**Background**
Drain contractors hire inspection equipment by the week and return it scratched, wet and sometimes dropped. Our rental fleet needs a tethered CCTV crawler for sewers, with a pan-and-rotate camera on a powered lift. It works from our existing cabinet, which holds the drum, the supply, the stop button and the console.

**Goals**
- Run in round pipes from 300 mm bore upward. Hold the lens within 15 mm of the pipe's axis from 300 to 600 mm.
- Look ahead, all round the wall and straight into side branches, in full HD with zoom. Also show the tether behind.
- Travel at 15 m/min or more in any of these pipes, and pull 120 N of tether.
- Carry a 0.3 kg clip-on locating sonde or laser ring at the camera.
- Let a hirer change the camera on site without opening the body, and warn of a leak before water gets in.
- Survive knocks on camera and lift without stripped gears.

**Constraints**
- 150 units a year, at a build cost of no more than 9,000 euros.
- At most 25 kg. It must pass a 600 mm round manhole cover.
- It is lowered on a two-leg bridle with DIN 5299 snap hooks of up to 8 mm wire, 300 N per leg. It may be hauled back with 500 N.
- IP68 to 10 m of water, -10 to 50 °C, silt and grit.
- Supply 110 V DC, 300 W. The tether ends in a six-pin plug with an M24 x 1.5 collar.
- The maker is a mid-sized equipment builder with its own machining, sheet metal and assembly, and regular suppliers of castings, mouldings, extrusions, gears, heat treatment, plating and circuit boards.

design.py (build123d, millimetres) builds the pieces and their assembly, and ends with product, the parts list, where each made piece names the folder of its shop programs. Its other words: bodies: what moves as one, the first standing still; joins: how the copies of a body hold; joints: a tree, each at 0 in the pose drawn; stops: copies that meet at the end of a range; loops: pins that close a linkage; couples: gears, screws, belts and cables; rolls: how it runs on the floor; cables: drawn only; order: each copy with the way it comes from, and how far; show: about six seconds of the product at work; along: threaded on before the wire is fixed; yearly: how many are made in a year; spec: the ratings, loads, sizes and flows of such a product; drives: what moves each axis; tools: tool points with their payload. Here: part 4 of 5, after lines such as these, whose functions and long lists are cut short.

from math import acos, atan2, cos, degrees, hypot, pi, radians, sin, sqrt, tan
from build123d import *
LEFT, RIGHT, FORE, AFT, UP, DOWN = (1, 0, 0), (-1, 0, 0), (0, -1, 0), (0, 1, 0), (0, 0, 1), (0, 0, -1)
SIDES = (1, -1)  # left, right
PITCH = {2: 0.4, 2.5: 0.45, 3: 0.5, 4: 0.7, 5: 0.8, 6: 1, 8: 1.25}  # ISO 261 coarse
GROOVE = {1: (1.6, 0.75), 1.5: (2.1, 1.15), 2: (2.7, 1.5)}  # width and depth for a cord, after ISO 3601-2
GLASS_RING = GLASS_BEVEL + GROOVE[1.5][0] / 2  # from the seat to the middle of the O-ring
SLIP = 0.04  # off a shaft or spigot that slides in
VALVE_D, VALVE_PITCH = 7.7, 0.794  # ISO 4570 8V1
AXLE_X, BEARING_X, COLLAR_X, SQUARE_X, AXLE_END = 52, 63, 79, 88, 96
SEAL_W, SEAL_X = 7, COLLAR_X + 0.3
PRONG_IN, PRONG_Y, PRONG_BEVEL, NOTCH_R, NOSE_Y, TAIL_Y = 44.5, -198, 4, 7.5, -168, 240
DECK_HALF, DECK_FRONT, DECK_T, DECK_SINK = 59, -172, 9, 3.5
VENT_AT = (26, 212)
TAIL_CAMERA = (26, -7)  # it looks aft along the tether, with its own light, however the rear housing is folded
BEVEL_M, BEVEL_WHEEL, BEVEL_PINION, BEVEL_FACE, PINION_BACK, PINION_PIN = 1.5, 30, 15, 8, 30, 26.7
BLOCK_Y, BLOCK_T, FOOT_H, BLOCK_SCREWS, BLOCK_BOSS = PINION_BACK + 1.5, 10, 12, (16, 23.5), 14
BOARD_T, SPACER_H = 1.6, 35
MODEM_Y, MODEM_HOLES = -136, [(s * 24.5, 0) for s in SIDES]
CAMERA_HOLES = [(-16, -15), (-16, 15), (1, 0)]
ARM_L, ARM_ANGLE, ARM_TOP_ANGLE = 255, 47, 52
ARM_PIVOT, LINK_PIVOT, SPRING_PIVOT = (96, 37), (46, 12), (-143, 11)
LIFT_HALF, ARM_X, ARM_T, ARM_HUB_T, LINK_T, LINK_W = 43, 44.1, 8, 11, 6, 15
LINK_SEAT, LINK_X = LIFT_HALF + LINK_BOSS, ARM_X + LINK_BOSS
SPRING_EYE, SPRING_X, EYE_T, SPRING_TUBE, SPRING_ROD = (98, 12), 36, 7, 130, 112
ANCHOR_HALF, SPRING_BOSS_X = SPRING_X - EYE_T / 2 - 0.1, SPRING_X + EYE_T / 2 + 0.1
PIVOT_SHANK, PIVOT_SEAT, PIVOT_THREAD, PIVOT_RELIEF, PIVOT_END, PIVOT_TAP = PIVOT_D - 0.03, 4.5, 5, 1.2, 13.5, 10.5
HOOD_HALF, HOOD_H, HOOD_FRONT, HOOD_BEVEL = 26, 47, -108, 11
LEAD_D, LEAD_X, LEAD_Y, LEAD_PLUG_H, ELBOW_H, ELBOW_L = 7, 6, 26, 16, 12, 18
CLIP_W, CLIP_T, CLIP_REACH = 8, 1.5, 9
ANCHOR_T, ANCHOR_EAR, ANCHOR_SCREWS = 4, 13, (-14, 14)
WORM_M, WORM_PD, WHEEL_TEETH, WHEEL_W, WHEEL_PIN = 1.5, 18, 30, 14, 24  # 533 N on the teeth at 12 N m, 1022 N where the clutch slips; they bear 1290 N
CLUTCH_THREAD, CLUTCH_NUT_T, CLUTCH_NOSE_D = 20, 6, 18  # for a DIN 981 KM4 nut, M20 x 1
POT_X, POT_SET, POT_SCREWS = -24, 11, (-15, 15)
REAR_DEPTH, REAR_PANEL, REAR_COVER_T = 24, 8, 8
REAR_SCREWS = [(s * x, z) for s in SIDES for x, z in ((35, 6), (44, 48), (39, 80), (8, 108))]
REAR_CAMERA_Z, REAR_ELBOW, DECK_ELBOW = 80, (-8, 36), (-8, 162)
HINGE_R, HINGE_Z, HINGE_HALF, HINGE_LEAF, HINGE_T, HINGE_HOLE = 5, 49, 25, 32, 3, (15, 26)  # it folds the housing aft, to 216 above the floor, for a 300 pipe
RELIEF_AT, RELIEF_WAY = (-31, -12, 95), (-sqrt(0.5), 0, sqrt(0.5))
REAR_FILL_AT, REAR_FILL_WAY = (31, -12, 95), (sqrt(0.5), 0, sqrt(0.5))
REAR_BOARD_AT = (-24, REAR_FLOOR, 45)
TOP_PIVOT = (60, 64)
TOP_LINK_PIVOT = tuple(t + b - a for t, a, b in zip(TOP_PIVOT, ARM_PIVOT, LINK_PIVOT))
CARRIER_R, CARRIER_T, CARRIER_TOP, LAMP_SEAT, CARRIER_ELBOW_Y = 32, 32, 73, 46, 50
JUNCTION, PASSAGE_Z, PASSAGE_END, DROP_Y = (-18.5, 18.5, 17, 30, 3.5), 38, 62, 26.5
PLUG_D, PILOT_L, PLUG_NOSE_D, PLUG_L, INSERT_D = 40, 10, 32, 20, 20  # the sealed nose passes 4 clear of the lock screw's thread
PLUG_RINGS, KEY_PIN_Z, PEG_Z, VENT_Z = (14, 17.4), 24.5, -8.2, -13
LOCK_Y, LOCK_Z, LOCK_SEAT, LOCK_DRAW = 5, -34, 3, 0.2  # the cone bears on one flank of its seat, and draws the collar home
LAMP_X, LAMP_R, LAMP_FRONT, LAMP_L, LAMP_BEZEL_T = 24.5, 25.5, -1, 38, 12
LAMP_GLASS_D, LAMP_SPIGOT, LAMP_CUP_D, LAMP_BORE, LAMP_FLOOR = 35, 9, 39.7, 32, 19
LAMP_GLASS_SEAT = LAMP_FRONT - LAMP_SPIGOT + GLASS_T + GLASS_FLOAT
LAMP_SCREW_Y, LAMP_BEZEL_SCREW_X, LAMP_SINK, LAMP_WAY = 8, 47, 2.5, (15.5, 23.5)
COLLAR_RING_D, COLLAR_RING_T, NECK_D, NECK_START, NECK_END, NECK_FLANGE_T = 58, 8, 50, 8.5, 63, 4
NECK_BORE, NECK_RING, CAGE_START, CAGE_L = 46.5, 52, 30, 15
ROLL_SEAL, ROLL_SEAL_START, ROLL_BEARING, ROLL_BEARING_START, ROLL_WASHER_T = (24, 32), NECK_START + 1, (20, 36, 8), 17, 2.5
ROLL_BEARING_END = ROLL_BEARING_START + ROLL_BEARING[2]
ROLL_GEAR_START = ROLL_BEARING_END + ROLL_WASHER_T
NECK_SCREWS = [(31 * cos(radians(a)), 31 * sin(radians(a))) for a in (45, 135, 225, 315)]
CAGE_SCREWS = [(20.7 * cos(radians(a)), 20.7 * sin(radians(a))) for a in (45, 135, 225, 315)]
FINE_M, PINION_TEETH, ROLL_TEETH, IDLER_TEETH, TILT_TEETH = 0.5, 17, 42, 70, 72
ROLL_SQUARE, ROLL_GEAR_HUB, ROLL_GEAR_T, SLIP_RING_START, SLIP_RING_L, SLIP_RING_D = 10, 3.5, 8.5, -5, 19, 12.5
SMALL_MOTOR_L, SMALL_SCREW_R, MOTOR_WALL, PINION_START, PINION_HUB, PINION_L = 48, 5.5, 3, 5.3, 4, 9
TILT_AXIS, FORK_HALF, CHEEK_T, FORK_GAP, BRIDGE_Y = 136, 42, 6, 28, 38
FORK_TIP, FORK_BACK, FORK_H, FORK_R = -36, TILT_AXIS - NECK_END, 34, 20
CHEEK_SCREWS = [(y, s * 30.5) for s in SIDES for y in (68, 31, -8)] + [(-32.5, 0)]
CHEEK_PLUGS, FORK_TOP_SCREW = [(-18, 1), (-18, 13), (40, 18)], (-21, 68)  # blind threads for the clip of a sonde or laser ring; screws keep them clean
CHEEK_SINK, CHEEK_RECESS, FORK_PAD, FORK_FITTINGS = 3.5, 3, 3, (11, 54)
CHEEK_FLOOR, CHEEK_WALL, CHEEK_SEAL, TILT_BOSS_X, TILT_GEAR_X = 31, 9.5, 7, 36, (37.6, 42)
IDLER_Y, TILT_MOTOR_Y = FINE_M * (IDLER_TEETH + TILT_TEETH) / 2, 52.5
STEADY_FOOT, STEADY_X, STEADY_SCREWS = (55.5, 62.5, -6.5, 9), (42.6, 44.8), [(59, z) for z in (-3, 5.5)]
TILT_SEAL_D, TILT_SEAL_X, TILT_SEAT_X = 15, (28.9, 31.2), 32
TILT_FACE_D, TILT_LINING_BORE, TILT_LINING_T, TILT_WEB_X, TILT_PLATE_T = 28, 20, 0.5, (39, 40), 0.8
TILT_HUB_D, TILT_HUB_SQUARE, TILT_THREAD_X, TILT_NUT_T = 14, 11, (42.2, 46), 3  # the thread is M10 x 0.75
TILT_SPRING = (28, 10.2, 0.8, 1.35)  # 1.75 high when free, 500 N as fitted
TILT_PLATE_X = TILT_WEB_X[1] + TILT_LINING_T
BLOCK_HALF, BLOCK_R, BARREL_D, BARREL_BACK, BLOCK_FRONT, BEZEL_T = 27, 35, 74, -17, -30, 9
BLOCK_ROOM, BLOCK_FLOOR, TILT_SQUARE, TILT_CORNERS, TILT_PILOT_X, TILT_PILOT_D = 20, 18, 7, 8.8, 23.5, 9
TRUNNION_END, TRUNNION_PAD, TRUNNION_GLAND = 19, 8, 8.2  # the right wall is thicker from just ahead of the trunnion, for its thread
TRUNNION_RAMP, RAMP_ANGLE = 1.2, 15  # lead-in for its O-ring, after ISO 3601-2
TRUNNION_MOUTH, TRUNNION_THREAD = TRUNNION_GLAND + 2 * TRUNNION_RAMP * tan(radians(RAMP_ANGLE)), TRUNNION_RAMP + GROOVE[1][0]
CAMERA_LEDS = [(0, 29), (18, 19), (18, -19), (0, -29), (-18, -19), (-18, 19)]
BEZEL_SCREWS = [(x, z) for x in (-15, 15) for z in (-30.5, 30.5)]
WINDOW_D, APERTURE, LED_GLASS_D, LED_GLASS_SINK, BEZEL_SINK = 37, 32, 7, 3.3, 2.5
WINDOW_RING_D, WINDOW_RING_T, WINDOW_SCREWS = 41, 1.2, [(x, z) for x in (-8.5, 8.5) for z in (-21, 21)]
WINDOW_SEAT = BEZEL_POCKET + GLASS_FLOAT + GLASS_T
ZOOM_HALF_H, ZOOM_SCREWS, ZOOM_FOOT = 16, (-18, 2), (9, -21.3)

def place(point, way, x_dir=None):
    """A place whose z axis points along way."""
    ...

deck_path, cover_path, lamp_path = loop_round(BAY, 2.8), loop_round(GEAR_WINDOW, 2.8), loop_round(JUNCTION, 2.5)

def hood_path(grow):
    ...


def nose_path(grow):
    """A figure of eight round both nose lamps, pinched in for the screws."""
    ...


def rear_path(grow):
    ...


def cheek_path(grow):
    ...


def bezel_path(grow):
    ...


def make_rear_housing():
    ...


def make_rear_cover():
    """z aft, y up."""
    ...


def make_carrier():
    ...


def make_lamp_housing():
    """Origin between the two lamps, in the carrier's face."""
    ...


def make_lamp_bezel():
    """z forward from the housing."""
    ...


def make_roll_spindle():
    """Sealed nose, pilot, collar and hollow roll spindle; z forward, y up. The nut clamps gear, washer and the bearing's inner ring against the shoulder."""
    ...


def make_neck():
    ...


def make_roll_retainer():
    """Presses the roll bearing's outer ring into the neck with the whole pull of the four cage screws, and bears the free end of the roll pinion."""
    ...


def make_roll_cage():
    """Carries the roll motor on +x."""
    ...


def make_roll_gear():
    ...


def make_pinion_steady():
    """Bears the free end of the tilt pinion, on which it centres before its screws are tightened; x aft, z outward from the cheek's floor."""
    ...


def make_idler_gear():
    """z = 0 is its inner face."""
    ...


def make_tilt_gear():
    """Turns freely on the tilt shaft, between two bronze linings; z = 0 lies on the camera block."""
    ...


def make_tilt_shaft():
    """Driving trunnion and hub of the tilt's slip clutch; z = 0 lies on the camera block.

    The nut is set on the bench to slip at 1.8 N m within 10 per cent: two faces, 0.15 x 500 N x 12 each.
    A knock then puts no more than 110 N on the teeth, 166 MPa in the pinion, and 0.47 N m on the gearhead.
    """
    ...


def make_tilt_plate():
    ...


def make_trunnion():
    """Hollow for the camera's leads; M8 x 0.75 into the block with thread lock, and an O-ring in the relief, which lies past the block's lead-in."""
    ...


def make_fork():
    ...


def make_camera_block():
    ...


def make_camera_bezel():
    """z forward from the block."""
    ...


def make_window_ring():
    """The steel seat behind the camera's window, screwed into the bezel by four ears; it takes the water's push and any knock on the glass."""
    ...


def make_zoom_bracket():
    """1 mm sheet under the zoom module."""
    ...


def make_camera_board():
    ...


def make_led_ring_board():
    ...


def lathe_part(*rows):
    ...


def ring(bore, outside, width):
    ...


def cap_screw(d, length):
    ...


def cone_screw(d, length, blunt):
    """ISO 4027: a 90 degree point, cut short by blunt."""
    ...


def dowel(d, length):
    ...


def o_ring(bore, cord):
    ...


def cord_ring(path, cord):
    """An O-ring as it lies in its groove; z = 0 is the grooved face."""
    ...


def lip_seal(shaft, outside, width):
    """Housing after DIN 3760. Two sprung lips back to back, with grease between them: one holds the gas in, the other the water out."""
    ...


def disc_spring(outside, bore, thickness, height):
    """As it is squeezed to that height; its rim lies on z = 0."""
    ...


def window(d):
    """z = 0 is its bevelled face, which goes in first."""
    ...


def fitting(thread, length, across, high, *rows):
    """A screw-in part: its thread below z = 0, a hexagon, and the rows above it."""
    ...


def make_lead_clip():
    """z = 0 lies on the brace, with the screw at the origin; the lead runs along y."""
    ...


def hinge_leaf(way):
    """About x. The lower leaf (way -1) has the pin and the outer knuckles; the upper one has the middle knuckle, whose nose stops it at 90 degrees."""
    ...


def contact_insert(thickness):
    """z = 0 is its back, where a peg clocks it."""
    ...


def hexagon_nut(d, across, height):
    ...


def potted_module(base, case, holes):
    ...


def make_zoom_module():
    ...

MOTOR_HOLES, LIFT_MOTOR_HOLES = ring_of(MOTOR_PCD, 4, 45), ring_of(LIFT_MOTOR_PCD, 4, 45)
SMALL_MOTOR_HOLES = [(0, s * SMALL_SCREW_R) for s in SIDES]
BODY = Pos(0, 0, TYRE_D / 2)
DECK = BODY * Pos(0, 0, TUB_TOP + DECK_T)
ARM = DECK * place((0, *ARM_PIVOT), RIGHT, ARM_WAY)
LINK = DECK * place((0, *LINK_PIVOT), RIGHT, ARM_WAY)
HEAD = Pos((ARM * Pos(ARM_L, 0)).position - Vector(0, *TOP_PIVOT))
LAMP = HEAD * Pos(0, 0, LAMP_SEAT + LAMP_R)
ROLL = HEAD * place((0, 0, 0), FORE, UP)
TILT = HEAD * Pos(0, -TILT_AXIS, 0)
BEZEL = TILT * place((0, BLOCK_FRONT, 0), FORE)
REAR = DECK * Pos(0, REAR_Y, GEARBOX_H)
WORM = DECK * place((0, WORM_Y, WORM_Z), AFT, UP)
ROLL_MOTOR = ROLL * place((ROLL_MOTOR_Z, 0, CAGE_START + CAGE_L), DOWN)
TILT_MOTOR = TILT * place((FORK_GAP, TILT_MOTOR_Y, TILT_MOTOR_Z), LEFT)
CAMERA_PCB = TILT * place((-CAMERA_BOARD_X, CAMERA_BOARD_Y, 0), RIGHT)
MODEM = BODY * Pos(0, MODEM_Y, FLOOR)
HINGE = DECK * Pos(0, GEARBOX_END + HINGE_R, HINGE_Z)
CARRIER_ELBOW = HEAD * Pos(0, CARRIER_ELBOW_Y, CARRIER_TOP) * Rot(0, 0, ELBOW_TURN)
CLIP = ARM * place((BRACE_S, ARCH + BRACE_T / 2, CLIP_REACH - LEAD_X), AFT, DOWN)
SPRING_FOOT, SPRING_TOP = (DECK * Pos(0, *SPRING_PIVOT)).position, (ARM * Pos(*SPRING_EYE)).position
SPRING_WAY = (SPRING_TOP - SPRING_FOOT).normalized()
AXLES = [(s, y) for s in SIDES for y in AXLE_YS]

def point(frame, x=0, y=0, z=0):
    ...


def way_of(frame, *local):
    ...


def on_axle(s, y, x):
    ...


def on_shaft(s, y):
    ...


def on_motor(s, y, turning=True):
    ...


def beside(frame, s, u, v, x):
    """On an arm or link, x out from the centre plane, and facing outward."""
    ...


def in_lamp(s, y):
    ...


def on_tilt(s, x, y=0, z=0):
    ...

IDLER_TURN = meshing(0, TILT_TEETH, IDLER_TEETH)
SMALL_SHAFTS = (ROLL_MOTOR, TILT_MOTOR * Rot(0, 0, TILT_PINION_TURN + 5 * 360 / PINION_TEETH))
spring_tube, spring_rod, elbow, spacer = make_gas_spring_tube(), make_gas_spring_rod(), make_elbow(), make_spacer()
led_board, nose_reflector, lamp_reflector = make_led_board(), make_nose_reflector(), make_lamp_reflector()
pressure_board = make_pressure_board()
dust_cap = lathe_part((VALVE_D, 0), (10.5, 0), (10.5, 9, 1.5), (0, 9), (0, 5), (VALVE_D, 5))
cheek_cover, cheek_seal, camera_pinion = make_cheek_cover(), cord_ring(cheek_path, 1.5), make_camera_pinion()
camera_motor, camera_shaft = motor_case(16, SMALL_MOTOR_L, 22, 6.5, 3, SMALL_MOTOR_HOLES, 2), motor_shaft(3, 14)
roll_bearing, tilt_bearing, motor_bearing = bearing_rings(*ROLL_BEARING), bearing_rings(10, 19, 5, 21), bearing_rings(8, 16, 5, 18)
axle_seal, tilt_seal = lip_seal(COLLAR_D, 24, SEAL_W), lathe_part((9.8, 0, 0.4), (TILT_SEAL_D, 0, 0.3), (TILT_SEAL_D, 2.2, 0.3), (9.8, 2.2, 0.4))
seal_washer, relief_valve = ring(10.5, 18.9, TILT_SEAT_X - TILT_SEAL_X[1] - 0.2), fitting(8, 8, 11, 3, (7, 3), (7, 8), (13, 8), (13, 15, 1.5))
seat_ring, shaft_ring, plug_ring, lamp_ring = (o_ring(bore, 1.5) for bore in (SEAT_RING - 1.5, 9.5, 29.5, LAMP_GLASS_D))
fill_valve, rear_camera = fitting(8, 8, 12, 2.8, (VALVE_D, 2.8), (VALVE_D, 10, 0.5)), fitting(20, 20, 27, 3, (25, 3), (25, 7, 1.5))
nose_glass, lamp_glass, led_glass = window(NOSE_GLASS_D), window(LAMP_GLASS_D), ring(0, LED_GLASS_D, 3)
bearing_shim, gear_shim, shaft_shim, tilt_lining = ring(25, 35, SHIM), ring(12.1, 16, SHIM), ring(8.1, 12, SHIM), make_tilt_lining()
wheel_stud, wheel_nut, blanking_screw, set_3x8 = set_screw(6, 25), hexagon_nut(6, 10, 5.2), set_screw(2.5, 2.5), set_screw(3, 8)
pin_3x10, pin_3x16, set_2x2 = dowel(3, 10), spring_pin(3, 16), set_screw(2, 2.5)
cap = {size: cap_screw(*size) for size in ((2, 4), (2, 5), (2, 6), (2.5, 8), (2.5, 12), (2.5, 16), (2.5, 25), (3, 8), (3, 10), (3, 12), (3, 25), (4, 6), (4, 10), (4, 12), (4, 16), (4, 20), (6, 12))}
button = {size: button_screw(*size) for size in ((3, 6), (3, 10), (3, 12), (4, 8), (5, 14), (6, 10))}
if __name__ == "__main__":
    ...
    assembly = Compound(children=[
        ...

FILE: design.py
        DECK * Pos(LEAD_X, LEAD_Y, HOOD_H) * Rot(0, 0, 30) * fitting(12, 8, 16, 3.5, (15, 3.5), (15, 12, 1), (10, 12), (10, LEAD_PLUG_H, 1)),  # Lead plug-1
        CLIP * make_lead_clip(),  # Lead clip-1
        CLIP * Pos(0, 0, CLIP_T) * cap[3, 8],  # Clip screw-1
        CARRIER_ELBOW * elbow,  # Lead elbow-1
        DECK * Pos(*DECK_ELBOW) * elbow,  # Lead elbow-2
        REAR * place((REAR_ELBOW[0], REAR_COVER_T, REAR_ELBOW[1]), AFT) * elbow,  # Lead elbow-3
        REAR * make_rear_housing(),  # Rear housing-1
        HINGE * hinge_leaf(-1),  # Torque hinge lower leaf-1
        HINGE * hinge_leaf(1),  # Torque hinge upper leaf-1
        *[HINGE * place((s * HINGE_HOLE[0], HINGE_T - HINGE_R, -HINGE_HOLE[1]), AFT) * cap[4, 10] for s in SIDES],  # Hinge screw
        *[HINGE * place((s * HINGE_HOLE[0], HINGE_T - HINGE_R, HINGE_HOLE[1]), AFT) * cap[4, 20] for s in SIDES],  # Rear housing screw
        REAR * place((0, 0, 0), AFT, RIGHT) * make_rear_cover(),  # Rear cover-1
        REAR * place((0, 0, 0), AFT, RIGHT) * cord_ring(rear_path, 1.5),  # Rear cover O-ring-1
        *[REAR * place((x, REAR_COVER_T - DECK_SINK, z), AFT) * cap[3, 10] for x, z in REAR_SCREWS],  # Rear cover screw
        REAR * place((0, REAR_COVER_T, REAR_CAMERA_Z), AFT) * rear_camera,  # Rear camera-1
        BODY * place((TAIL_CAMERA[0], TAIL_Y, TAIL_CAMERA[1]), AFT) * rear_camera,  # Rear camera-2
        MODEM * potted_module((56, 12, 3), (42, 30, 16), MODEM_HOLES),  # Tether modem-1
        *[MODEM * Pos(x, y, 3) * cap[3, 8] for x, y in MODEM_HOLES],  # Modem screw
        *[frame * relief_valve for frame in (REAR * place(RELIEF_AT, RELIEF_WAY), DECK * Pos(*VENT_AT), TILT * place((*FORK_FITTINGS, -FORK_H), DOWN))],  # Relief valve
        HEAD * make_carrier(),  # Carrier-1
        HEAD * place((0, CARRIER_T, VENT_Z), AFT) * cap[4, 6],  # Socket vent screw-1
        HEAD * place((0, PLUG_L + 4.5, 0), FORE) * contact_insert(4.5),  # Camera socket-1
        HEAD * place((0, 7, KEY_PIN_Z), FORE) * dowel(4, 12),  # Camera key pin-1

        HEAD * place((0, LOCK_Y, LOCK_SEAT - LOCK_DRAW - (PLUG_D - SLIP) / 2), DOWN) * Pos(0, 0, 16.6) * cone_screw(5, 16, 0.6),  # Camera lock screw-1
        LAMP * make_lamp_housing(),  # Lamp housing-1
        HEAD * place((0, 0, LAMP_SEAT), DOWN, RIGHT) * cord_ring(lamp_path, 1.5),  # Lamp housing O-ring-1
        LAMP * Pos(0, LAMP_SCREW_Y, LAMP_R) * cap_screw(5, 60),  # Lamp screw-1
        *[in_lamp(s, LAMP_FLOOR + 1) * led_board for s in SIDES],  # LED board
        *[in_lamp(s, LAMP_FLOOR + 1 - BOARD_T) * lamp_reflector for s in SIDES],  # Lamp reflector
        *[in_lamp(s, LAMP_GLASS_SEAT - GLASS_RING) * lamp_ring for s in SIDES],  # Lamp window O-ring
        *[in_lamp(s, LAMP_GLASS_SEAT) * lamp_glass for s in SIDES],  # Lamp window
        LAMP * place((0, LAMP_FRONT, 0), FORE) * make_lamp_bezel(),  # Lamp bezel-1
        *[LAMP * place((s * LAMP_BEZEL_SCREW_X, LAMP_FRONT - LAMP_BEZEL_T + LAMP_SINK, 0), FORE) * cap[2.5, 16] for s in SIDES],  # Lamp bezel screw
        HEAD * place((0, 0, 0), FORE) * make_roll_spindle(),  # Roll spindle-1
        *[ROLL * Pos(0, 0, -y) * plug_ring for y in PLUG_RINGS],  # Spigot O-ring
        HEAD * place((0, PLUG_L - 6, 0), AFT, RIGHT) * contact_insert(6),  # Camera plug-1
        ROLL * Pos(0, 0, SLIP_RING_START) * lathe_part((0, 0), (SLIP_RING_D, 0), (SLIP_RING_D, SLIP_RING_L), (4.6, SLIP_RING_L), (4.6, 3), (0, 3)),  # Slip ring-1
        ROLL * Pos(0, 0, SLIP_RING_START + 3.1) * ring(0, 4.5, CAGE_START + CAGE_L - SLIP_RING_START - 3.1),  # Slip ring rotor-1
        ROLL * make_neck(),  # Neck-1
        ROLL * Pos(0, 0, ROLL_SEAL_START) * lip_seal(*ROLL_SEAL, SEAL_W),  # Roll seal-1
        ROLL * Pos(0, 0, ROLL_BEARING_START) * roll_bearing[0],  # Roll bearing inner ring-1
        ROLL * Pos(0, 0, ROLL_BEARING_START) * roll_bearing[1],  # Roll bearing outer ring-1
        ROLL * Pos(0, 0, ROLL_BEARING_END) * ring(13, 24, ROLL_WASHER_T),  # Roll washer-1
        ROLL * Pos(0, 0, ROLL_BEARING_END) * make_roll_retainer(),  # Roll retainer-1
        ROLL * Pos(0, 0, ROLL_GEAR_START) * make_roll_gear(),  # Roll gear-1
        ROLL * Pos(0, 0, ROLL_GEAR_START + ROLL_GEAR_T) * hexagon_nut(10, 16, 5),  # Roll nut-1
        ROLL * Pos(0, 0, CAGE_START) * make_roll_cage(),  # Roll cage-1
        *[ROLL * Pos(u, v, CAGE_START + CAGE_L) * cap[2.5, 25] for u, v in CAGE_SCREWS],  # Cage screw
        *[ROLL * place((u, v, NECK_END - NECK_FLANGE_T), DOWN) * cap[3, 10] for u, v in NECK_SCREWS],  # Neck screw
        ROLL * Pos(0, 0, NECK_END + 0.4) * seat_ring,  # Neck O-ring-1
        *[frame * camera_motor for frame in (ROLL_MOTOR, TILT_MOTOR)],  # Camera motor
        *[frame * Pos(u, v, MOTOR_WALL) * cap[2, 6] for frame in (ROLL_MOTOR, TILT_MOTOR) for u, v in SMALL_MOTOR_HOLES],  # Camera motor screw
        *[frame * camera_shaft for frame in SMALL_SHAFTS],  # Camera motor shaft
        *[frame * Pos(0, 0, PINION_START) * camera_pinion for frame in SMALL_SHAFTS],  # Camera pinion
        *[frame * place((3.5, 0, PINION_START + PINION_HUB / 2), LEFT) * set_2x2 for frame in SMALL_SHAFTS],  # Pinion set screw
        TILT * make_fork(),  # Fork-1
        *[on_tilt(s, FORK_HALF) * cheek_cover for s in SIDES],  # Cheek cover
        *[on_tilt(s, FORK_HALF) * cheek_seal for s in SIDES],  # Cheek O-ring
        *[on_tilt(s, FORK_HALF + CHEEK_T - CHEEK_SINK, y, z) * cap[2.5, 8] for s in SIDES for y, z in CHEEK_SCREWS],  # Cheek screw
        *[on_tilt(s, FORK_HALF + CHEEK_T + 0.4) * Pos(u, v) * blanking_screw for s in SIDES for u, v in CHEEK_PLUGS],  # Cheek blanking screw
        TILT * Pos(*FORK_TOP_SCREW, FORK_H) * cap[4, 6],  # Fork top screw-1
        TILT * Pos(*FORK_FITTINGS, FORK_H + FORK_PAD) * fill_valve,  # Fill valve-2
        TILT * Pos(*FORK_FITTINGS, FORK_H + FORK_PAD + 5) * dust_cap,  # Dust cap-1
        HEAD * place((0, PASSAGE_END, PASSAGE_Z), AFT) * fill_valve,  # Fill valve-3
        HEAD * place((0, PASSAGE_END + 5, PASSAGE_Z), AFT) * dust_cap,  # Dust cap-2
        REAR * place(REAR_FILL_AT, REAR_FILL_WAY) * fill_valve,  # Fill valve-4
        REAR * place(REAR_FILL_AT, REAR_FILL_WAY) * Pos(0, 0, 5) * dust_cap,  # Dust cap-3
        HEAD * place((0, DROP_Y + 3, 0), FORE) * pressure_board,  # Pressure board-1
        REAR * place(REAR_BOARD_AT, AFT) * pressure_board,  # Pressure board-2
        TILT * Pos(-FORK_FITTINGS[0], FORK_FITTINGS[1], FORK_H + FORK_PAD) * fitting(8, 10, 11, 1.5, (8, 1.5), (8, 4, 1.8)),  # Pressure lamp-1
        CAMERA_PCB * make_camera_board(),  # Camera board-1
        *[CAMERA_PCB * Pos(u, v, BOARD_T) * cap[2, 5] for u, v in CAMERA_HOLES],  # Camera board screw
        on_tilt(1, TILT_GEAR_X[0], IDLER_Y) * Rot(0, 0, IDLER_TURN) * make_idler_gear(),  # Idler gear-1
        on_tilt(1, TILT_GEAR_X[0] - 5.6, IDLER_Y) * dowel(4, 12),  # Idler pin-1
        on_tilt(1, CHEEK_FLOOR) * make_pinion_steady(),  # Pinion steady-1
        *[on_tilt(1, STEADY_X[1] - 2.8, y, z) * cap[2.5, 16] for y, z in STEADY_SCREWS],  # Steady screw
        *[on_tilt(s, TILT_BOSS_X + 1) * Rot(180, 0, 0) * tilt_bearing[0] for s in SIDES],  # Tilt bearing inner ring
        *[on_tilt(s, TILT_BOSS_X + 1) * Rot(180, 0, 0) * tilt_bearing[1] for s in SIDES],  # Tilt bearing outer ring
        *[on_tilt(s, TILT_SEAL_X[0]) * tilt_seal for s in SIDES],  # Tilt seal
        *[on_tilt(s, TILT_SEAL_X[1]) * seal_washer for s in SIDES],  # Backing washer
        on_tilt(1, BLOCK_HALF) * make_tilt_shaft(),  # Tilt shaft-1
        on_tilt(1, BLOCK_HALF) * make_tilt_gear(),  # Tilt gear-1
        *[on_tilt(1, x) * tilt_lining for x in (TILT_WEB_X[0] - TILT_LINING_T, TILT_WEB_X[1])],  # Tilt lining
        on_tilt(1, TILT_PLATE_X) * make_tilt_plate(),  # Tilt plate-1
        on_tilt(1, TILT_PLATE_X + TILT_PLATE_T) * disc_spring(*TILT_SPRING),  # Tilt disc spring-1
        on_tilt(1, TILT_PLATE_X + TILT_PLATE_T + TILT_SPRING[3]) * hexagon_nut(10, 14, TILT_NUT_T),  # Tilt nut-1
        on_tilt(1, BLOCK_HALF - 1.5) * o_ring(7.5, 1),  # Tilt gear O-ring-1
        on_tilt(1, BLOCK_ROOM - 0.8) * ring(4.3, 9, 0.8),  # Tilt washer-1
        on_tilt(1, BLOCK_ROOM - 0.8) * Rot(180, 0, 0) * button[4, 8],  # Tilt screw-1
        on_tilt(-1, BLOCK_HALF) * make_trunnion(),  # Trunnion-1
        on_tilt(-1, BLOCK_HALF - TRUNNION_RAMP - GROOVE[1][0] / 2) * o_ring(6.5, 1),  # Trunnion O-ring-1
        TILT * make_camera_block(),  # Camera block-1
        TILT * make_zoom_module(),  # Zoom camera module-1
        TILT * Pos(0, 0, -ZOOM_HALF_H) * make_zoom_bracket(),  # Zoom bracket-1
        *[TILT * place((0, y, -ZOOM_HALF_H - 1), DOWN) * cap[2, 4] for y in ZOOM_SCREWS],  # Zoom screw
        *[TILT * place((s * ZOOM_FOOT[0], BLOCK_FLOOR - 1, ZOOM_FOOT[1]), FORE) * cap[2, 5] for s in SIDES],  # Zoom bracket screw
        BEZEL * make_camera_bezel(),  # Camera bezel-1
        BEZEL * Rot(180, 0, 0) * cord_ring(bezel_path, 1),  # Camera bezel O-ring-1
        BEZEL * make_led_ring_board(),  # LED ring board-1
        BEZEL * Pos(0, 0, BOARD_T) * make_window_ring(),  # Window ring-1
        *[BEZEL * place((x, y, 0), DOWN) * cap[2, 6] for x, y in WINDOW_SCREWS],  # Window ring screw
        BEZEL * place((0, 0, WINDOW_SEAT), DOWN) * window(WINDOW_D),  # Camera window-1
        BEZEL * Pos(0, 0, WINDOW_SEAT - GLASS_RING) * o_ring(WINDOW_D, 1.5),  # Camera window O-ring-1
        *[BEZEL * Pos(x, y, BEZEL_T - LED_GLASS_SINK) * led_glass for x, y in CAMERA_LEDS],  # LED window
        *[BEZEL * Pos(x, y, BEZEL_T - BEZEL_SINK) * cap[2.5, 12] for x, y in BEZEL_SCREWS],  # Camera bezel screw
    ])


# ---------------------------------------------------------------- the product

ALLOY, STAINLESS, TEMPERED, STEEL, BRONZE = "aluminium 6061-T6", "stainless steel 304", "stainless steel 420", "alloy steel 42CrMo4", "phosphor bronze"
RED, BLACK, GREY = "#8f2034 anodised aluminium", "#1d1f22 anodised aluminium", "#666a68 anodised aluminium"
COATED = "#2b302e clear glass"  # anti-reflective


def thread(male, d, start, end, pitch=None):
    return {"male": male, "d": d, "pitch": pitch or PITCH[d], "from": list(start), "to": list(end)}


def axial(male, d, z0, z1, pitch=None):
    return thread(male, d, (0, 0, z0), (0, 0, z1), pitch)


def made(name, material, finish, *threads):
    return name, {"folder": name.lower().replace(" ", "_"), "material": material, "finish": finish, **({"threads": list(threads)} if threads else {})}


def unit(name, bought, finish, grams, *threads, material="steel"):
    return name, {"bought": bought, "finish": finish, "material": material, "grams": grams, **({"threads": list(threads)} if threads else {})}


def stock(bought, *names):
    return [(name, {"bought": bought, "finish": "stainless steel", "material": STAINLESS}) for name in names]


def locked(bought, *names):
    return stock(bought + " with thread lock", *names)


def seal(name, bought):
    return name, {"bought": bought, "finish": "black rubber", "material": "rubber NBR"}


def laid_seal(name, path, cord):
    return seal(name, f"O-ring {path(0).face().outer_wire().length / pi - cord:.0f} x {cord} NBR 70")


def glass(name, size, finish="clear"):
    return name, {"bought": f"toughened glass window {size}", "finish": finish, "material": "glass"}


def motor(name, bought, grams, shaft_grams, holes, d):
    return [unit(name, bought, "steel", grams, *[thread(False, d, (u, v, 0), (u, v, -2.5 * d)) for u, v in holes]), unit(name + " shaft", bought, "steel", shaft_grams)]


def bearing(name, bought):
    return [(f"{name} bearing {part} ring", {"bought": bought, "finish": "steel", "material": "bearing steel 100Cr6"}) for part in ("inner", "outer")]


def shim(name, size, grams):
    return unit(name, f"shim ring {size}, picked from 0.1 to 0.6 thick", "steel", grams)


def pivot_threads(x, pivot, depth=PIVOT_SEAT + PIVOT_TAP):
    return [thread(False, PIVOT_THREAD, (s * (x - PIVOT_SEAT), *pivot), (s * (x - depth), *pivot)) for s in SIDES]


PIECES = dict([
    *[made(name, ALLOY, RED) for name in ("Tub", "Side cover", "Bearing seat", "Lamp housing", "Fork", "Cheek cover", "Camera bezel")],
    *[made(name, ALLOY, BLACK) for name in ("Deck", "Nose block", "Brace", "Rear housing", "Rear cover", "Neck")],
    *[made(name, ALLOY, "anodised aluminium") for name in ("Wheel hub", "Wheel rim", "Middle wheel", "Lamp bezel", "Bridle lug")],
    *[made(name, ALLOY, "aluminium") for name in ("Shaft block", "Motor block", "Gear plate", "Worm bracket", "Motor flange", "Roll cage")],
    *[made(name, ALLOY, "polished aluminium") for name in ("Nose reflector", "Lamp reflector")],
    *[made(name, STAINLESS, "stainless steel") for name in ("Link", "Arm hub disc", "Tow bail", "Clutch plate", "Tilt plate", "Window ring")],
    *[made(name, TEMPERED, "stainless steel") for name in ("Axle", "Lift shaft", "Roll spindle", "Tilt shaft")],
    *[made(name, STEEL, "steel") for name in ("Spur gear", "Worm", "Clutch hub", "Roll gear", "Tilt gear", "Camera pinion")],
    *[made(name, BRONZE, "bronze") for name in ("Lift bush", "Idler gear", "Roll retainer", "Pinion steady", "Tilt lining")],
    *[made(name, "rubber NBR", "#3a3a3a rubber") for name in ("Tyre", "Middle tyre")],
    *[made(name, "FR4", "green plastic") for name in ("Drive board", "Control board", "Camera board", "Pressure board")],
    made("LED board", "FR4", "white plastic"),
    made("LED ring board", "FR4", "black plastic"),
    *[made(name, "aluminium 5052-H32", "aluminium") for name in ("Zoom bracket", "Gear guard")],
    made("Long shaft", "hardened shaft steel", "steel"),
    made("Valve cap", ALLOY, RED),
    made("Hood", ALLOY, BLACK, *pivot_threads(LINK_SEAT, LINK_PIVOT)),
    made("Carrier", ALLOY, RED, *pivot_threads(LIFT_HALF, TOP_PIVOT), *pivot_threads(LINK_SEAT, TOP_LINK_PIVOT)),
    made("Anchor bar", ALLOY, BLACK, *pivot_threads(ANCHOR_HALF, (0, SPRING_PIVOT[1]), ANCHOR_EAR)),
    *[made(name, ALLOY, GREY, thread(False, PIVOT_THREAD, (*SPRING_EYE, s * (ARM_X - SPRING_BOSS_X - PIVOT_SEAT)), (*SPRING_EYE, -s * ARM_T)))
      for name, s in (("Left arm", 1), ("Right arm", -1))],
    made("Pivot pin", TEMPERED, "stainless steel", axial(True, PIVOT_THREAD, -PIVOT_SEAT - PIVOT_RELIEF, -PIVOT_END)),
    made("Camera block", ALLOY, RED, thread(False, 8, (TRUNNION_THREAD - BLOCK_HALF, 0, 0), (-TRUNNION_END, 0, 0), 0.75)),
    made("Trunnion", TEMPERED, "stainless steel", axial(True, 8, -TRUNNION_THREAD, TRUNNION_END - BLOCK_HALF, 0.75)),
    *motor("Drive motor", "DC gear motor 24 V 90 W 6700 rpm, 36 mm, 53:1, with encoder and suppression capacitors", 700, 13, MOTOR_HOLES, 3),
    *motor("Lift motor", "DC gear motor 24 V 15 W 10600 rpm, 22 mm, 455:1, with encoder and suppression capacitors", 160, 5.5, LIFT_MOTOR_HOLES, 2),
    *motor("Camera motor", "DC gear motor 12 V 3 W 8000 rpm, 16 mm, 370:1, with encoder and suppression capacitors", 46, 1.1, SMALL_MOTOR_HOLES, 2),
    *bearing("Axle", "angular contact ball bearing 7001 B 12 x 28 x 8, 40 degrees, for pairing"),  # back to back and clamped by the gear screw, a pair acts 25 apart
    *bearing("Worm", "angular contact ball bearing 7900 A5 10 x 22 x 6, 25 degrees"),  # face to face; each bears 1.4 kN of thrust
    *bearing("Roll", "crossed roller bearing RB 2008 20 x 36 x 8"),  # bears a tilting moment of 42 N m, or 270 N across the camera's nose
    *bearing("Shaft", "flanged ball bearing F608ZZ 8 x 22 x 7"),  # bears 1.37 kN; one jammed wheel puts 850 N on it
    *bearing("Motor", "flanged ball bearing F688ZZ 8 x 16 x 5"), *bearing("Tilt", "flanged ball bearing F6800ZZ 10 x 19 x 5"),
    unit("Bevel gear", "stock straight bevel gear, module 1.5, 30 teeth, hardened C45, bore 12 with keyway", "steel", 64),
    unit("Bevel pinion", "stock straight bevel gear, module 1.5, 15 teeth, hardened C45, bore 8 with pin hole", "steel", 22),
    unit("Worm wheel", "stock throated worm wheel, module 1.5, 30 teeth, for a one-start right-hand worm of 18, aluminium bronze CuAl10Fe5Ni5, 29 N m, bore 25", "bronze", 115,
         material="bronze"),  # after DIN 3996 its teeth bear 128 MPa, where tin bronze bears 92 and gives 21 N m
    *[unit(f"Torque hinge {part} leaf", "stainless torque hinge 64 x 50, 3 N m, with 90 degree stop", "stainless steel", 48, material=STAINLESS) for part in ("lower", "upper")],
    unit("Lead clip", "rubber-lined stainless P-clip for 7 mm cable", "stainless steel", 2, material=STAINLESS),
    unit("Backing washer", "shim washer 10.5 x 18.9 x 0.6", "stainless steel", 0.9, material=STAINLESS),
    unit("Camera lock screw", "cone-point socket set screw ISO 4027 M5 x 16 with nylon patch", "stainless steel", 1.9, axial(True, 5, 0, -14), material=STAINLESS),
    unit("Board spacer", "hexagon spacer M3 x 35, male and female", "brass", 7, axial(True, 3, 0, -5), axial(False, 3, SPACER_H, SPACER_H - 7), material="brass C360"),
    unit("Earth tag", "crimp ring terminal M4, 1.5 mm2, tinned", "steel", 1, material="copper"),
    unit("Earth toothed washer", "toothed lock washer DIN 6797 A M4", "stainless steel", 0.1, material=STAINLESS),
    unit("Axle key", "parallel key DIN 6885 B 4 x 4 x 10", "steel", 1.3),
    unit("Cross pin", "slotted spring pin ISO 8752 3 x 16", "blackened steel", 0.55, material="spring steel"),
    unit("Worm wheel pin", "slotted spring pin ISO 8752 4 x 18", "blackened steel", 1.1, material="spring steel"),
    unit("Clutch disc spring", "disc spring DIN 2093 A 40, 40 x 20.4 x 2.25, free height 3.15", "blackened steel", 16, material="spring steel"),
    unit("Tilt disc spring", "disc spring 28 x 10.2 x 0.8, free height 1.75", "blackened steel", 3.4, material="spring steel"),
    unit("Clutch nut", "slotted lock nut DIN 981 KM4, M20 x 1, with thread lock", "steel", 19, axial(False, CLUTCH_THREAD, 0, CLUTCH_NUT_T, 1)),
    unit("Tilt nut", "thin panel nut M10 x 0.75 x 3, with thread lock", "steel", 2.1, axial(False, 10, 0, TILT_NUT_T, 0.75)),
    shim("Bearing shim", "DIN 988 25 x 35", 1.1), shim("Gear shim", "12 x 16", 0.2), shim("Shaft shim", "8 x 12", 0.15),
    unit("Gear washer", "penny washer 4.3 x 15 x 1.2", "stainless steel", 1.5, material=STAINLESS),
    unit("Wheel washer", "large washer ISO 7093 M6", "stainless steel", 3, material=STAINLESS),
    unit("Pivot bush", "flanged polymer plain bearing 8 x 10 x 7", "dark grey plastic", 0.4, material="acetal (POM)"),
    unit("Gas spring tube", "stainless gas spring 15/6, stroke 80, 50 N, with eyes", "black paint", 62, material=STAINLESS),
    unit("Gas spring rod", "stainless gas spring 15/6, stroke 80, 50 N, with eyes", "chrome", 32, material=STAINLESS),
    unit("Lift potentiometer", "hollow-shaft potentiometer 10k, bore 12", "black plastic", 10, material="PBT-GF30"),
    unit("Lift potentiometer rotor", "hollow-shaft potentiometer 10k, bore 12", "white plastic", 3, thread(False, 3, (8.5, 0, POT_SET), (6, 0, POT_SET)), material="PBT-GF30"),
    unit("Slip ring", "capsule slip ring 12.5 mm, 12 ways, 2 A", "black plastic", 7, material="PBT-GF30"),
    unit("Slip ring rotor", "capsule slip ring 12.5 mm, 12 ways, 2 A", "black plastic", 2, material="PBT-GF30"),
    unit("Converter", "isolated DC-DC converter module, 110 V in, 24 V 400 W out, with input fuse and overload shutdown", "aluminium", 150, material="aluminium"),
    unit("Braking resistor", "flange-mounted thick-film power resistor 2.2 ohm 100 W, with flying leads", "black plastic", 20, material="aluminium"),
    unit("Tether modem", "two-wire Ethernet modem module with three-way video switch and RS-485 port, 12 V 3 W", "aluminium", 40, material="aluminium"),
    unit("Zoom camera module", "zoom block camera 1920 x 1080, 10x, 12 V 3 W", "black plastic", 80,
         *[thread(False, 2, (0, y, -ZOOM_HALF_H), (0, y, 4 - ZOOM_HALF_H)) for y in ZOOM_SCREWS], material="aluminium"),
    unit("Rear camera", "sealed flush-mount camera with LED ring, M20 x 1.5, 12 V 2 W", "black paint", 45, axial(True, 20, 0, -20, 1.5), material="aluminium"),
    unit("Tail socket", "sealed six-pin bulkhead connector M20 x 1.5, 10 A", "stainless steel", 70, axial(True, 20, 0, -14, 1.5), axial(True, 24, 4, 15, 1.5), material=STAINLESS),
    unit("Tether plug", "sealed six-pin cable connector with M24 collar, aramid anchor and strain relief", "stainless steel", 190, axial(False, 24, 0, 11, 1.5), material=STAINLESS),
    unit("Lead elbow", "sealed twelve-pin swivel elbow connector M12 x 1.5", "stainless steel", 28, axial(True, 12, 0, -8, 1.5), material=STAINLESS),
    unit("Lead plug", "sealed twelve-pin straight connector M12 x 1.5", "stainless steel", 20, axial(True, 12, 0, -8, 1.5), material=STAINLESS),
    unit("Camera socket", "twelve-way spring contact connector insert, 20 mm, with locating peg, pin side", "black plastic", 3, material="PBT-GF30"),
    unit("Camera plug", "twelve-way spring contact connector insert, 20 mm, with locating peg, pad side", "black plastic", 3, material="PBT-GF30"),
    unit("Fill valve", "Schrader tank valve M8 x 1 with bonded seal", "stainless steel", 8, axial(True, 8, 0, -8, 1), axial(True, VALVE_D, 3, 10, VALVE_PITCH), material=STAINLESS),
    unit("Dust cap", "metal valve dust cap", "stainless steel", 3, axial(False, VALVE_D, 0, 5, VALVE_PITCH), material=STAINLESS),
    unit("Relief valve", "pressure relief vent valve M8 x 1, 1.5 bar, with bonded seal", "black paint", 6, axial(True, 8, 0, -8, 1), material="aluminium"),
    unit("Pressure lamp", "sealed panel indicator LED M8 x 1, 12 V 0.1 W", "stainless steel", 4, axial(True, 8, 0, -10, 1), material=STAINLESS),
    glass("Nose window", "17 x 4, edge ground and bevelled"), glass("Lamp window", "35 x 4, edge ground and bevelled"),
    glass("LED window", "7 x 3", COATED), glass("Camera window", "37 x 4, edge ground and bevelled", COATED),
    *[seal(f"{name} seal", f"radial shaft lip seal {size}, pressure type with two opposed sprung lips") for name, size in (("Axle", "15 x 24 x 7"), ("Roll", "24 x 32 x 7"))],
    seal("Tilt seal", "double-acting rotary shaft seal 10 x 15 x 2.2, PTFE-faced NBR"),
    seal("Seat O-ring", "ORING 50.5x1.5"), seal("Neck O-ring", "ORING 50.5x1.5"), seal("Lift shaft O-ring", "ORING 9.5x1.5"), seal("Spigot O-ring", "ORING 29.5x1.5"),
    seal("Nose window O-ring", "ORING 17x1.5"), seal("Lamp window O-ring", "ORING 35x1.5"), seal("Camera window O-ring", "ORING 37x1.5"),
    seal("Tilt gear O-ring", "ORING 7.5x1"), seal("Trunnion O-ring", "ORING 6.5x1"), seal("Lift bush O-ring", "ORING 14.5x1"),
    laid_seal("Side cover O-ring", cover_path, 2), laid_seal("Deck O-ring", deck_path, 2), laid_seal("Hood O-ring", hood_path, 1.5),
    laid_seal("Nose block O-ring", nose_path, 1.5), laid_seal("Rear cover O-ring", rear_path, 1.5),
    laid_seal("Lamp housing O-ring", lamp_path, 1.5), laid_seal("Cheek O-ring", cheek_path, 1.5), laid_seal("Camera bezel O-ring", bezel_path, 1),
    *locked("ISO4762 M2x4", "Zoom screw"), *locked("ISO4762 M2x5", "Camera board screw", "Zoom bracket screw"),
    *locked("ISO4762 M2x6", "Lift motor screw", "Camera motor screw", "Window ring screw"), *stock("ISO4762 M2.5x8", "Cheek screw"),
    *stock("ISO4762 M2.5x12", "Camera bezel screw"), *stock("ISO4762 M2.5x16", "Lamp bezel screw"),
    *locked("ISO4762 M3x8", "Converter screw", "Resistor screw", "Potentiometer screw", "Modem screw", "Clip screw"), *stock("ISO4762 M3x10", "Rear cover screw"), *locked("ISO4762 M3x10", "Neck screw"),
    *locked("ISO4762 M3x12", "Hood screw", "Flange screw"), *locked("ISO4762 M2.5x25", "Cage screw"), *locked("ISO4762 M2.5x16", "Steady screw"), *stock("ISO4762 M3x25", "Nose screw"),
    *stock("ISO4762 M4x6", "Earth screw", "Fork top screw"), *stock("ISO4762 M4x12", "Deck screw"), *locked("ISO4762 M4x10", "Hinge screw"),
    *locked("ISO4762 M4x16", "Lug screw"), *locked("ISO4762 M4x20", "Block screw", "Motor block screw", "Rear housing screw", "Bracket screw"),
    *locked("ISO4762 M5x60", "Lamp screw"), *locked("ISO4762 M6x12", "Wheel screw"),
    *locked("ISO7380 M3x6", "Board screw", "Guard screw"), *stock("ISO7380 M3x10", "Side cover screw"),
    *locked("ISO7380 M3x10", "Drive motor screw"), *locked("ISO7380 M3x12", "Gear plate screw"),
    *locked("ISO7380 M4x8", "Tilt screw", "Gear screw"), *locked("ISO7380 M5x14", "Bail screw"), *locked("ISO7380 M6x10", "Arm screw"),
    *locked("ISO10642 M3x8", "Anchor screw"), *locked("ISO10642 M3x10", "Seat screw"), *locked("ISO10642 M4x12", "Rim screw"), *locked("ISO10642 M4x16", "Brace screw"),
    *locked("ISO4026 M2x2.5", "Pinion set screw"), *locked("ISO4026 M3x3", "Potentiometer set screw"), *stock("ISO4762 M4x6 with captive O-ring", "Socket vent screw"),
    *locked("ISO4026 M2.5x2.5", "Cheek blanking screw"), *stock("ISO4026 M3x8 with nylon tip", "Pivot lock screw"), *locked("ISO4026 M6x25", "Wheel stud"), *locked("ISO4032 M6", "Wheel nut"),
    *stock("ISO2338 3x10", "Side cover dowel", "Hood dowel", "Bracket dowel", "Gear plate dowel"), *stock("ISO2338 4x12", "Idler pin", "Camera key pin"),
    *locked("ISO4035 M10x0.75", "Roll nut"), *stock("ISO7089 M4", "Tilt washer"), *stock("ISO7089 M12", "Roll washer"),
])


def some(name, count, batch=0):
    """The copies of one batch: some("Axle", 3, 1) is Axle-4 to Axle-6."""
    return [f"{name}-{batch * count + k + 1}" for k in range(count)]


def nth(k, *names):
    return [f"{name}-{k}" for name in names]


def both(*names):
    return nth(1, *names) + nth(2, *names)


def rings(name, k):
    return nth(k, f"{name} bearing inner ring", f"{name} bearing outer ring")


HANDS = [(1, 1, "left"), (2, -1, "right")]
WHEELS = [f"{hand} {where} wheel" for _, _, hand in HANDS for where in ("front", "middle", "rear")]
CORNER_OF, MIDDLE_OF = {1: 1, 3: 2, 4: 3, 6: 4}, {2: 1, 5: 2}  # axle: its wheel


def wheel_body(k):
    core = nth(k, "Axle", "Axle key", "Gear shim", "Bevel gear", "Gear washer", "Gear screw", "Wheel washer") + some("Axle bearing inner ring", 2, k - 1)
    if k in MIDDLE_OF:
        return core + nth(MIDDLE_OF[k], "Middle wheel", "Middle tyre", "Wheel stud", "Wheel nut")
    return core + nth(CORNER_OF[k], "Wheel hub", "Wheel screw", "Wheel rim", "Tyre") + some("Rim screw", 6, CORNER_OF[k] - 1)


BODIES = {
    "body": ["Tub-1"],
    **{name: wheel_body(k) for k, name in enumerate(WHEELS, 1)},
    **{f"{hand} shaft": nth(k, "Long shaft", "Spur gear") + some("Bevel pinion", 3, k - 1) + some("Shaft bearing inner ring", 3, k - 1) + some("Cross pin", 4, k - 1)
       + some("Shaft shim", 2, k - 1) for k, _, hand in HANDS},
    **{f"{hand} motor": [f"Drive motor shaft-{k}", f"Spur gear-{k + 2}", f"Cross pin-{k + 8}", f"Motor bearing inner ring-{k}"] for k, _, hand in HANDS},
    "rear housing": nth(1, "Rear housing", "Rear cover", "Rear cover O-ring", "Rear camera", "Relief valve", "Torque hinge upper leaf")
    + both("Rear housing screw") + some("Rear cover screw", len(REAR_SCREWS)) + ["Lead elbow-3", "Fill valve-4", "Dust cap-3", "Pressure board-2"],
    "arms": nth(1, "Lift shaft", "Worm wheel", "Clutch hub", "Clutch plate", "Clutch disc spring", "Clutch nut", "Worm wheel pin", "Lift potentiometer rotor",
                "Potentiometer set screw", "Left arm", "Right arm", "Brace") + some("Brace screw", 4)
    + both("Lift shaft O-ring", "Arm hub disc", "Arm screw") + ["Pivot bush-1", "Pivot bush-4", "Pivot pin-9", "Pivot pin-10", "Lead clip-1", "Clip screw-1"],
    "worm": nth(1, "Worm", "Lift motor shaft") + both("Worm bearing inner ring"),
    **{f"{hand} link": [f"Link-{k}", *some("Pivot bush", 3, k - 1)[1:]] for k, _, hand in HANDS},
    **{f"{hand} spring {part}": [f"Gas spring {part}-{k}"] for k, _, hand in HANDS for part in ("tube", "rod")},
    "carrier": nth(1, "Carrier", "Pressure board", "Socket vent screw", "Camera socket", "Camera lock screw", "Lamp housing", "Lamp housing O-ring", "Lamp screw", "Lamp bezel",
                   "Camera key pin", "Roll spindle", "Camera plug", "Slip ring", "Roll bearing inner ring", "Roll washer", "Roll gear", "Roll nut")
    + both("Lamp reflector", "Lamp window O-ring", "Lamp window", "Lamp bezel screw", "Spigot O-ring", "Pivot pin")
    + ["Pivot pin-4", "Pivot pin-5", "Lead elbow-1", "Fill valve-3", "Dust cap-2", *some("LED board", 2, 1)],
    "fork": nth(1, "Fork", "Neck", "Roll seal", "Roll bearing outer ring", "Roll retainer", "Roll cage", "Slip ring rotor", "Neck O-ring", "Dust cap", "Pressure lamp",
                "Camera board", "Idler pin", "Pinion steady")
    + both("Steady screw", "Backing washer", "Camera motor", "Cheek cover", "Cheek O-ring", "Tilt bearing outer ring", "Tilt seal")
    + some("Cage screw", 4) + some("Neck screw", 4) + some("Camera motor screw", 4) + some("Cheek screw", 2 * len(CHEEK_SCREWS)) + some("Camera board screw", len(CAMERA_HOLES))
    + some("Cheek blanking screw", 2 * len(CHEEK_PLUGS)) + ["Fork top screw-1", "Fill valve-2", "Relief valve-3"],
    **{name: nth(k, "Camera motor shaft", "Camera pinion", "Pinion set screw") for k, name in ((1, "roll pinion"), (2, "tilt pinion"))},
    "idler": ["Idler gear-1"],
    "camera": nth(1, "Camera block", "Tilt gear", "Tilt gear O-ring", "Tilt washer", "Tilt screw", "Trunnion", "Trunnion O-ring", "Zoom camera module", "Zoom bracket", "Camera bezel",
                  "Camera bezel O-ring", "LED ring board", "Camera window", "Camera window O-ring", "Window ring", "Tilt shaft", "Tilt plate", "Tilt disc spring", "Tilt nut")
    + both("Tilt lining", "Tilt bearing inner ring", "Zoom screw", "Zoom bracket screw") + some("LED window", 6) + some("Camera bezel screw", 4) + some("Window ring screw", 4),
}


def seated(name, k, shaft, housing):
    # Light presses against a shoulder or flange; the inner rings on the long shafts and the trunnions are only push fits
    inner, outer = rings(name, k)
    return [[inner, shaft, "press"], [outer, housing, "press"]]


JOINS = [
    *[join for k in range(1, 13) for join in seated("Axle", k, f"Axle-{(k + 1) // 2}", f"Bearing seat-{(k + 1) // 2}")],
    *[join for k in range(1, 7) for join in seated("Shaft", k, f"Long shaft-{(k + 2) // 3}", f"Shaft block-{k}")],
    *[join for k in (1, 2) for join in seated("Worm", k, "Worm-1", "Worm bracket-1")],
    # The motor bearings are pressed into the gear plate alone, on the bench. Their inner rings then slide onto the gearhead shafts with 0.02 of play,
    # which a medium-strength anaerobic retaining compound fills, so that they don't creep; a puller takes the plate off again.
    *[[outer, "Gear plate-1", "press"] for outer in both("Motor bearing outer ring")],
    *[[*nth(k, "Motor bearing inner ring", "Drive motor shaft"), "glue"] for k in (1, 2)],
    *seated("Roll", 1, "Roll spindle-1", "Neck-1"),
    *seated("Tilt", 1, "Tilt shaft-1", "Fork-1"), *seated("Tilt", 2, "Trunnion-1", "Fork-1"),
    *[[f"Axle seal-{k}", f"Bearing seat-{k}", "press"] for k in range(1, 7)],
    *[[copy, "Fork-1", "press"] for copy in both("Tilt seal") + ["Idler pin-1"]],
    ["Roll seal-1", "Neck-1", "press"],
    *[[pin, f"Long shaft-{k}", "press"] for k in (1, 2) for pin in some("Cross pin", 4, k - 1)],
    *[[f"Cross pin-{k + 8}", f"Drive motor shaft-{k}", "press"] for k in (1, 2)],
    ["Worm wheel pin-1", "Lift shaft-1", "press"],
    *[[pin, "Tub-1", "press"] for pin in some("Side cover dowel", 4)],
    *[[pin, holder, "press"] for name, holder in (("Bracket dowel", "Worm bracket-1"), ("Gear plate dowel", "Motor block-1")) for pin in both(name)],
    ["Camera key pin-1", "Carrier-1", "press"],
    *[[copy, "Hood-1", "press"] for copy in both("Hood dowel", "Lift bush")],
    *[[bush, eye, "press"] for bush, eye in zip(some("Pivot bush", 6), ("Left arm-1", "Link-1", "Link-1", "Right arm-1", "Link-2", "Link-2"))],
    *[[f"Tyre-{k}", f"Wheel rim-{k}", "glue"] for k in range(1, 5)],
    *[[f"Middle tyre-{k}", f"Middle wheel-{k}", "glue"] for k in (1, 2)],
    *[[window, "Camera bezel-1", "glue"] for window in some("LED window", 6)],
    *[[board, sink_, "glue"] for board, sink_ in zip(some("LED board", 4), ("Hood-1", "Hood-1", "Lamp housing-1", "Lamp housing-1"))],  # thermal adhesive
    *[[cup, "Lamp housing-1", "glue"] for cup in both("Lamp reflector")],  # a bead of silicone
    ["Camera socket-1", "Carrier-1", "glue"], ["Camera plug-1", "Roll spindle-1", "glue"],  # potted
    ["Slip ring-1", "Roll spindle-1", "glue"],
    ["Pressure board-1", "Carrier-1", "glue"], ["Pressure board-2", "Rear housing-1", "glue"],
    ["Slip ring rotor-1", "Roll cage-1", "glue"],
]

def hinge(name, on, frame, axis, moves=None, **more):
    return {"name": name, "type": "hinge", "on": on, "moves": moves or name, "at": point(frame), "axis": list(axis), **more}


def spring_length(angle):
    along, across = cos(radians(angle)), sin(radians(angle))
    return hypot(ARM_PIVOT[0] - SPRING_EYE[0] * along + SPRING_EYE[1] * across - SPRING_PIVOT[0], ARM_PIVOT[1] + SPRING_EYE[0] * across + SPRING_EYE[1] * along - SPRING_PIVOT[1])


SPRING_RANGE = [round(spring_length(angle) - spring_length(ARM_ANGLE) + spare, 2) for angle, spare in ((0, -0.5), (ARM_TOP_ANGLE, 0.5))]

JOINTS = [
    *[hinge(name, "body", on_axle(s, y, BEARING_X + 8), LEFT) for name, (s, y) in zip(WHEELS, AXLES)],
    *[hinge(f"{hand} shaft", "body", on_shaft(s, BLOCK_Y), AFT) for _, s, hand in HANDS],
    *[hinge(f"{hand} motor", "body", on_motor(s, BLOCK_Y), AFT) for _, s, hand in HANDS],
    hinge("lift", "body", ARM, RIGHT, "arms", range=[-ARM_ANGLE, ARM_TOP_ANGLE - ARM_ANGLE]),
    hinge("rear housing", "body", HINGE, RIGHT, range=[0, 90], holds_by=nth(1, "Torque hinge lower leaf", "Torque hinge upper leaf")),
    hinge("worm", "body", WORM, AFT),
    hinge("carrier", "arms", ARM * Pos(ARM_L, 0), RIGHT),
    *[hinge(f"{hand} link", "body", beside(LINK, s, 0, 0, LINK_X), RIGHT) for _, s, hand in HANDS],
    *[hinge(f"{hand} spring tube", "body", DECK * Pos(s * SPRING_X, *SPRING_PIVOT), LEFT) for _, s, hand in HANDS],
    *[{"name": f"{hand} spring rod", "type": "slide", "on": f"{hand} spring tube", "moves": f"{hand} spring rod",
       "at": point(Pos(SPRING_FOOT + SPRING_WAY * SPRING_ROD), s * SPRING_X), "axis": list(SPRING_WAY), "range": SPRING_RANGE} for _, s, hand in HANDS],
    hinge("camera roll", "carrier", ROLL * Pos(0, 0, ROLL_BEARING_START + ROLL_BEARING[2] / 2), FORE, "fork"),
    hinge("roll pinion", "fork", ROLL_MOTOR, FORE),
    hinge("camera tilt", "fork", TILT, LEFT, "camera", range=[-90, 90]),
    hinge("idler", "fork", on_tilt(1, TILT_GEAR_X[0], IDLER_Y), LEFT),
    hinge("tilt pinion", "fork", TILT_MOTOR, LEFT),
]

LOOPS = [
    *[{"between": [f"{hand} link", "carrier"], "at": point(beside(LINK, s, ARM_L, 0, LINK_X)), "axis": list(LEFT)} for _, s, hand in HANDS],
    *[{"between": [f"{hand} spring rod", "arms"], "at": point(beside(ARM, s, *SPRING_EYE, SPRING_X)), "axis": list(LEFT)} for _, s, hand in HANDS],
]


def geared(follows, drive, ratio, *between):
    return {"follows": follows, "drive": drive, "ratio": ratio, "between": list(between)}


def side_train(k, s, hand):
    front, ratio = 3 * k - 2, -s * BEVEL_WHEEL / BEVEL_PINION
    return [
        geared(f"{hand} shaft", WHEELS[front - 1], ratio, *nth(front, "Bevel pinion", "Bevel gear")),
        *[geared(WHEELS[n - 1], f"{hand} shaft", 1 / ratio, *nth(n, "Bevel gear", "Bevel pinion")) for n in (front + 1, front + 2)],
        geared(f"{hand} motor", f"{hand} shaft", -1, f"Spur gear-{k + 2}", f"Spur gear-{k}"),
    ]


COUPLES = [
    *[couple for hand in HANDS for couple in side_train(*hand)],
    geared("worm", "lift", WHEEL_TEETH, "Worm-1", "Worm wheel-1"),
    geared("roll pinion", "camera roll", ROLL_TEETH / PINION_TEETH, "Camera pinion-1", "Roll gear-1"),
    geared("idler", "camera tilt", -TILT_TEETH / IDLER_TEETH, "Idler gear-1", "Tilt gear-1"),
    geared("tilt pinion", "idler", -IDLER_TEETH / PINION_TEETH, "Camera pinion-2", "Idler gear-1"),
]


def put(copies, way=None, travel=30):
    step = {"put": [copies] if isinstance(copies, str) else copies}
    return {**step, "from": list(way), "travel": travel} if way else step


def thread_in(copies, *moves):
    """A piece that comes in by several straight moves, listed from its place outward."""
    return {**put(copies), "path": [list(move) for move in moves]}


def each(copies, way, travel=30):
    return [put(copy, way, travel) for copy in copies]


def group(name, *steps):
    return {"group": name, "steps": list(steps)}


def shaft_steps(k, s, hand):
    front, middle, rear = range(3 * k - 2, 3 * k + 1)
    pins, shims = some("Cross pin", 4, k - 1), some("Shaft shim", 2, k - 1)
    return [
        *[group(f"block {n}", put(f"Shaft block-{n}"), put(rings("Shaft", n), FORE)) for n in (front, middle, rear)],
        group(f"{hand} shaft", put(f"Long shaft-{k}"), put(f"Bevel pinion-{middle}", FORE, 180), put(pins[1], UP), *each([shims[0], f"@block {middle}", shims[1]], AFT, 180),
              put(f"Spur gear-{k}", AFT, 170), put(pins[3], UP), put(f"Bevel pinion-{rear}", AFT), put(pins[2], UP), put(f"@block {rear}", AFT),
              put(f"@block {front}", FORE), put(f"Bevel pinion-{front}", FORE), put(pins[0], UP)),
        thread_in(f"@{hand} shaft", (0, 0, 5), (-s * 16, 0, 0), (0, 0, 80)),
        put(some("Block screw", 6, k - 1), UP, 80),
    ]


def motor_steps():
    return [
        group("gear plate", put("Gear plate-1"), *each([rings("Motor", 1), rings("Motor", 2)], FORE)),
        group("motors", put("Motor block-1"), *each([nth(k, "Drive motor", "Drive motor shaft") for k in (1, 2)], FORE, 40),
              *each([some("Drive motor screw", 8), some("Spur gear", 2, 1)], AFT),
              *[put(f"Cross pin-{k + 8}", way_of(on_motor(s, 0), 0, -s, 0), 40) for k, s, _ in HANDS],
              *each([both("Gear plate dowel"), "@gear plate", both("Gear plate screw")], AFT)),
        thread_in("@motors", (0, -9.5, 0), (0, 0, 70)), put(both("Motor block screw"), UP, 80),
    ]
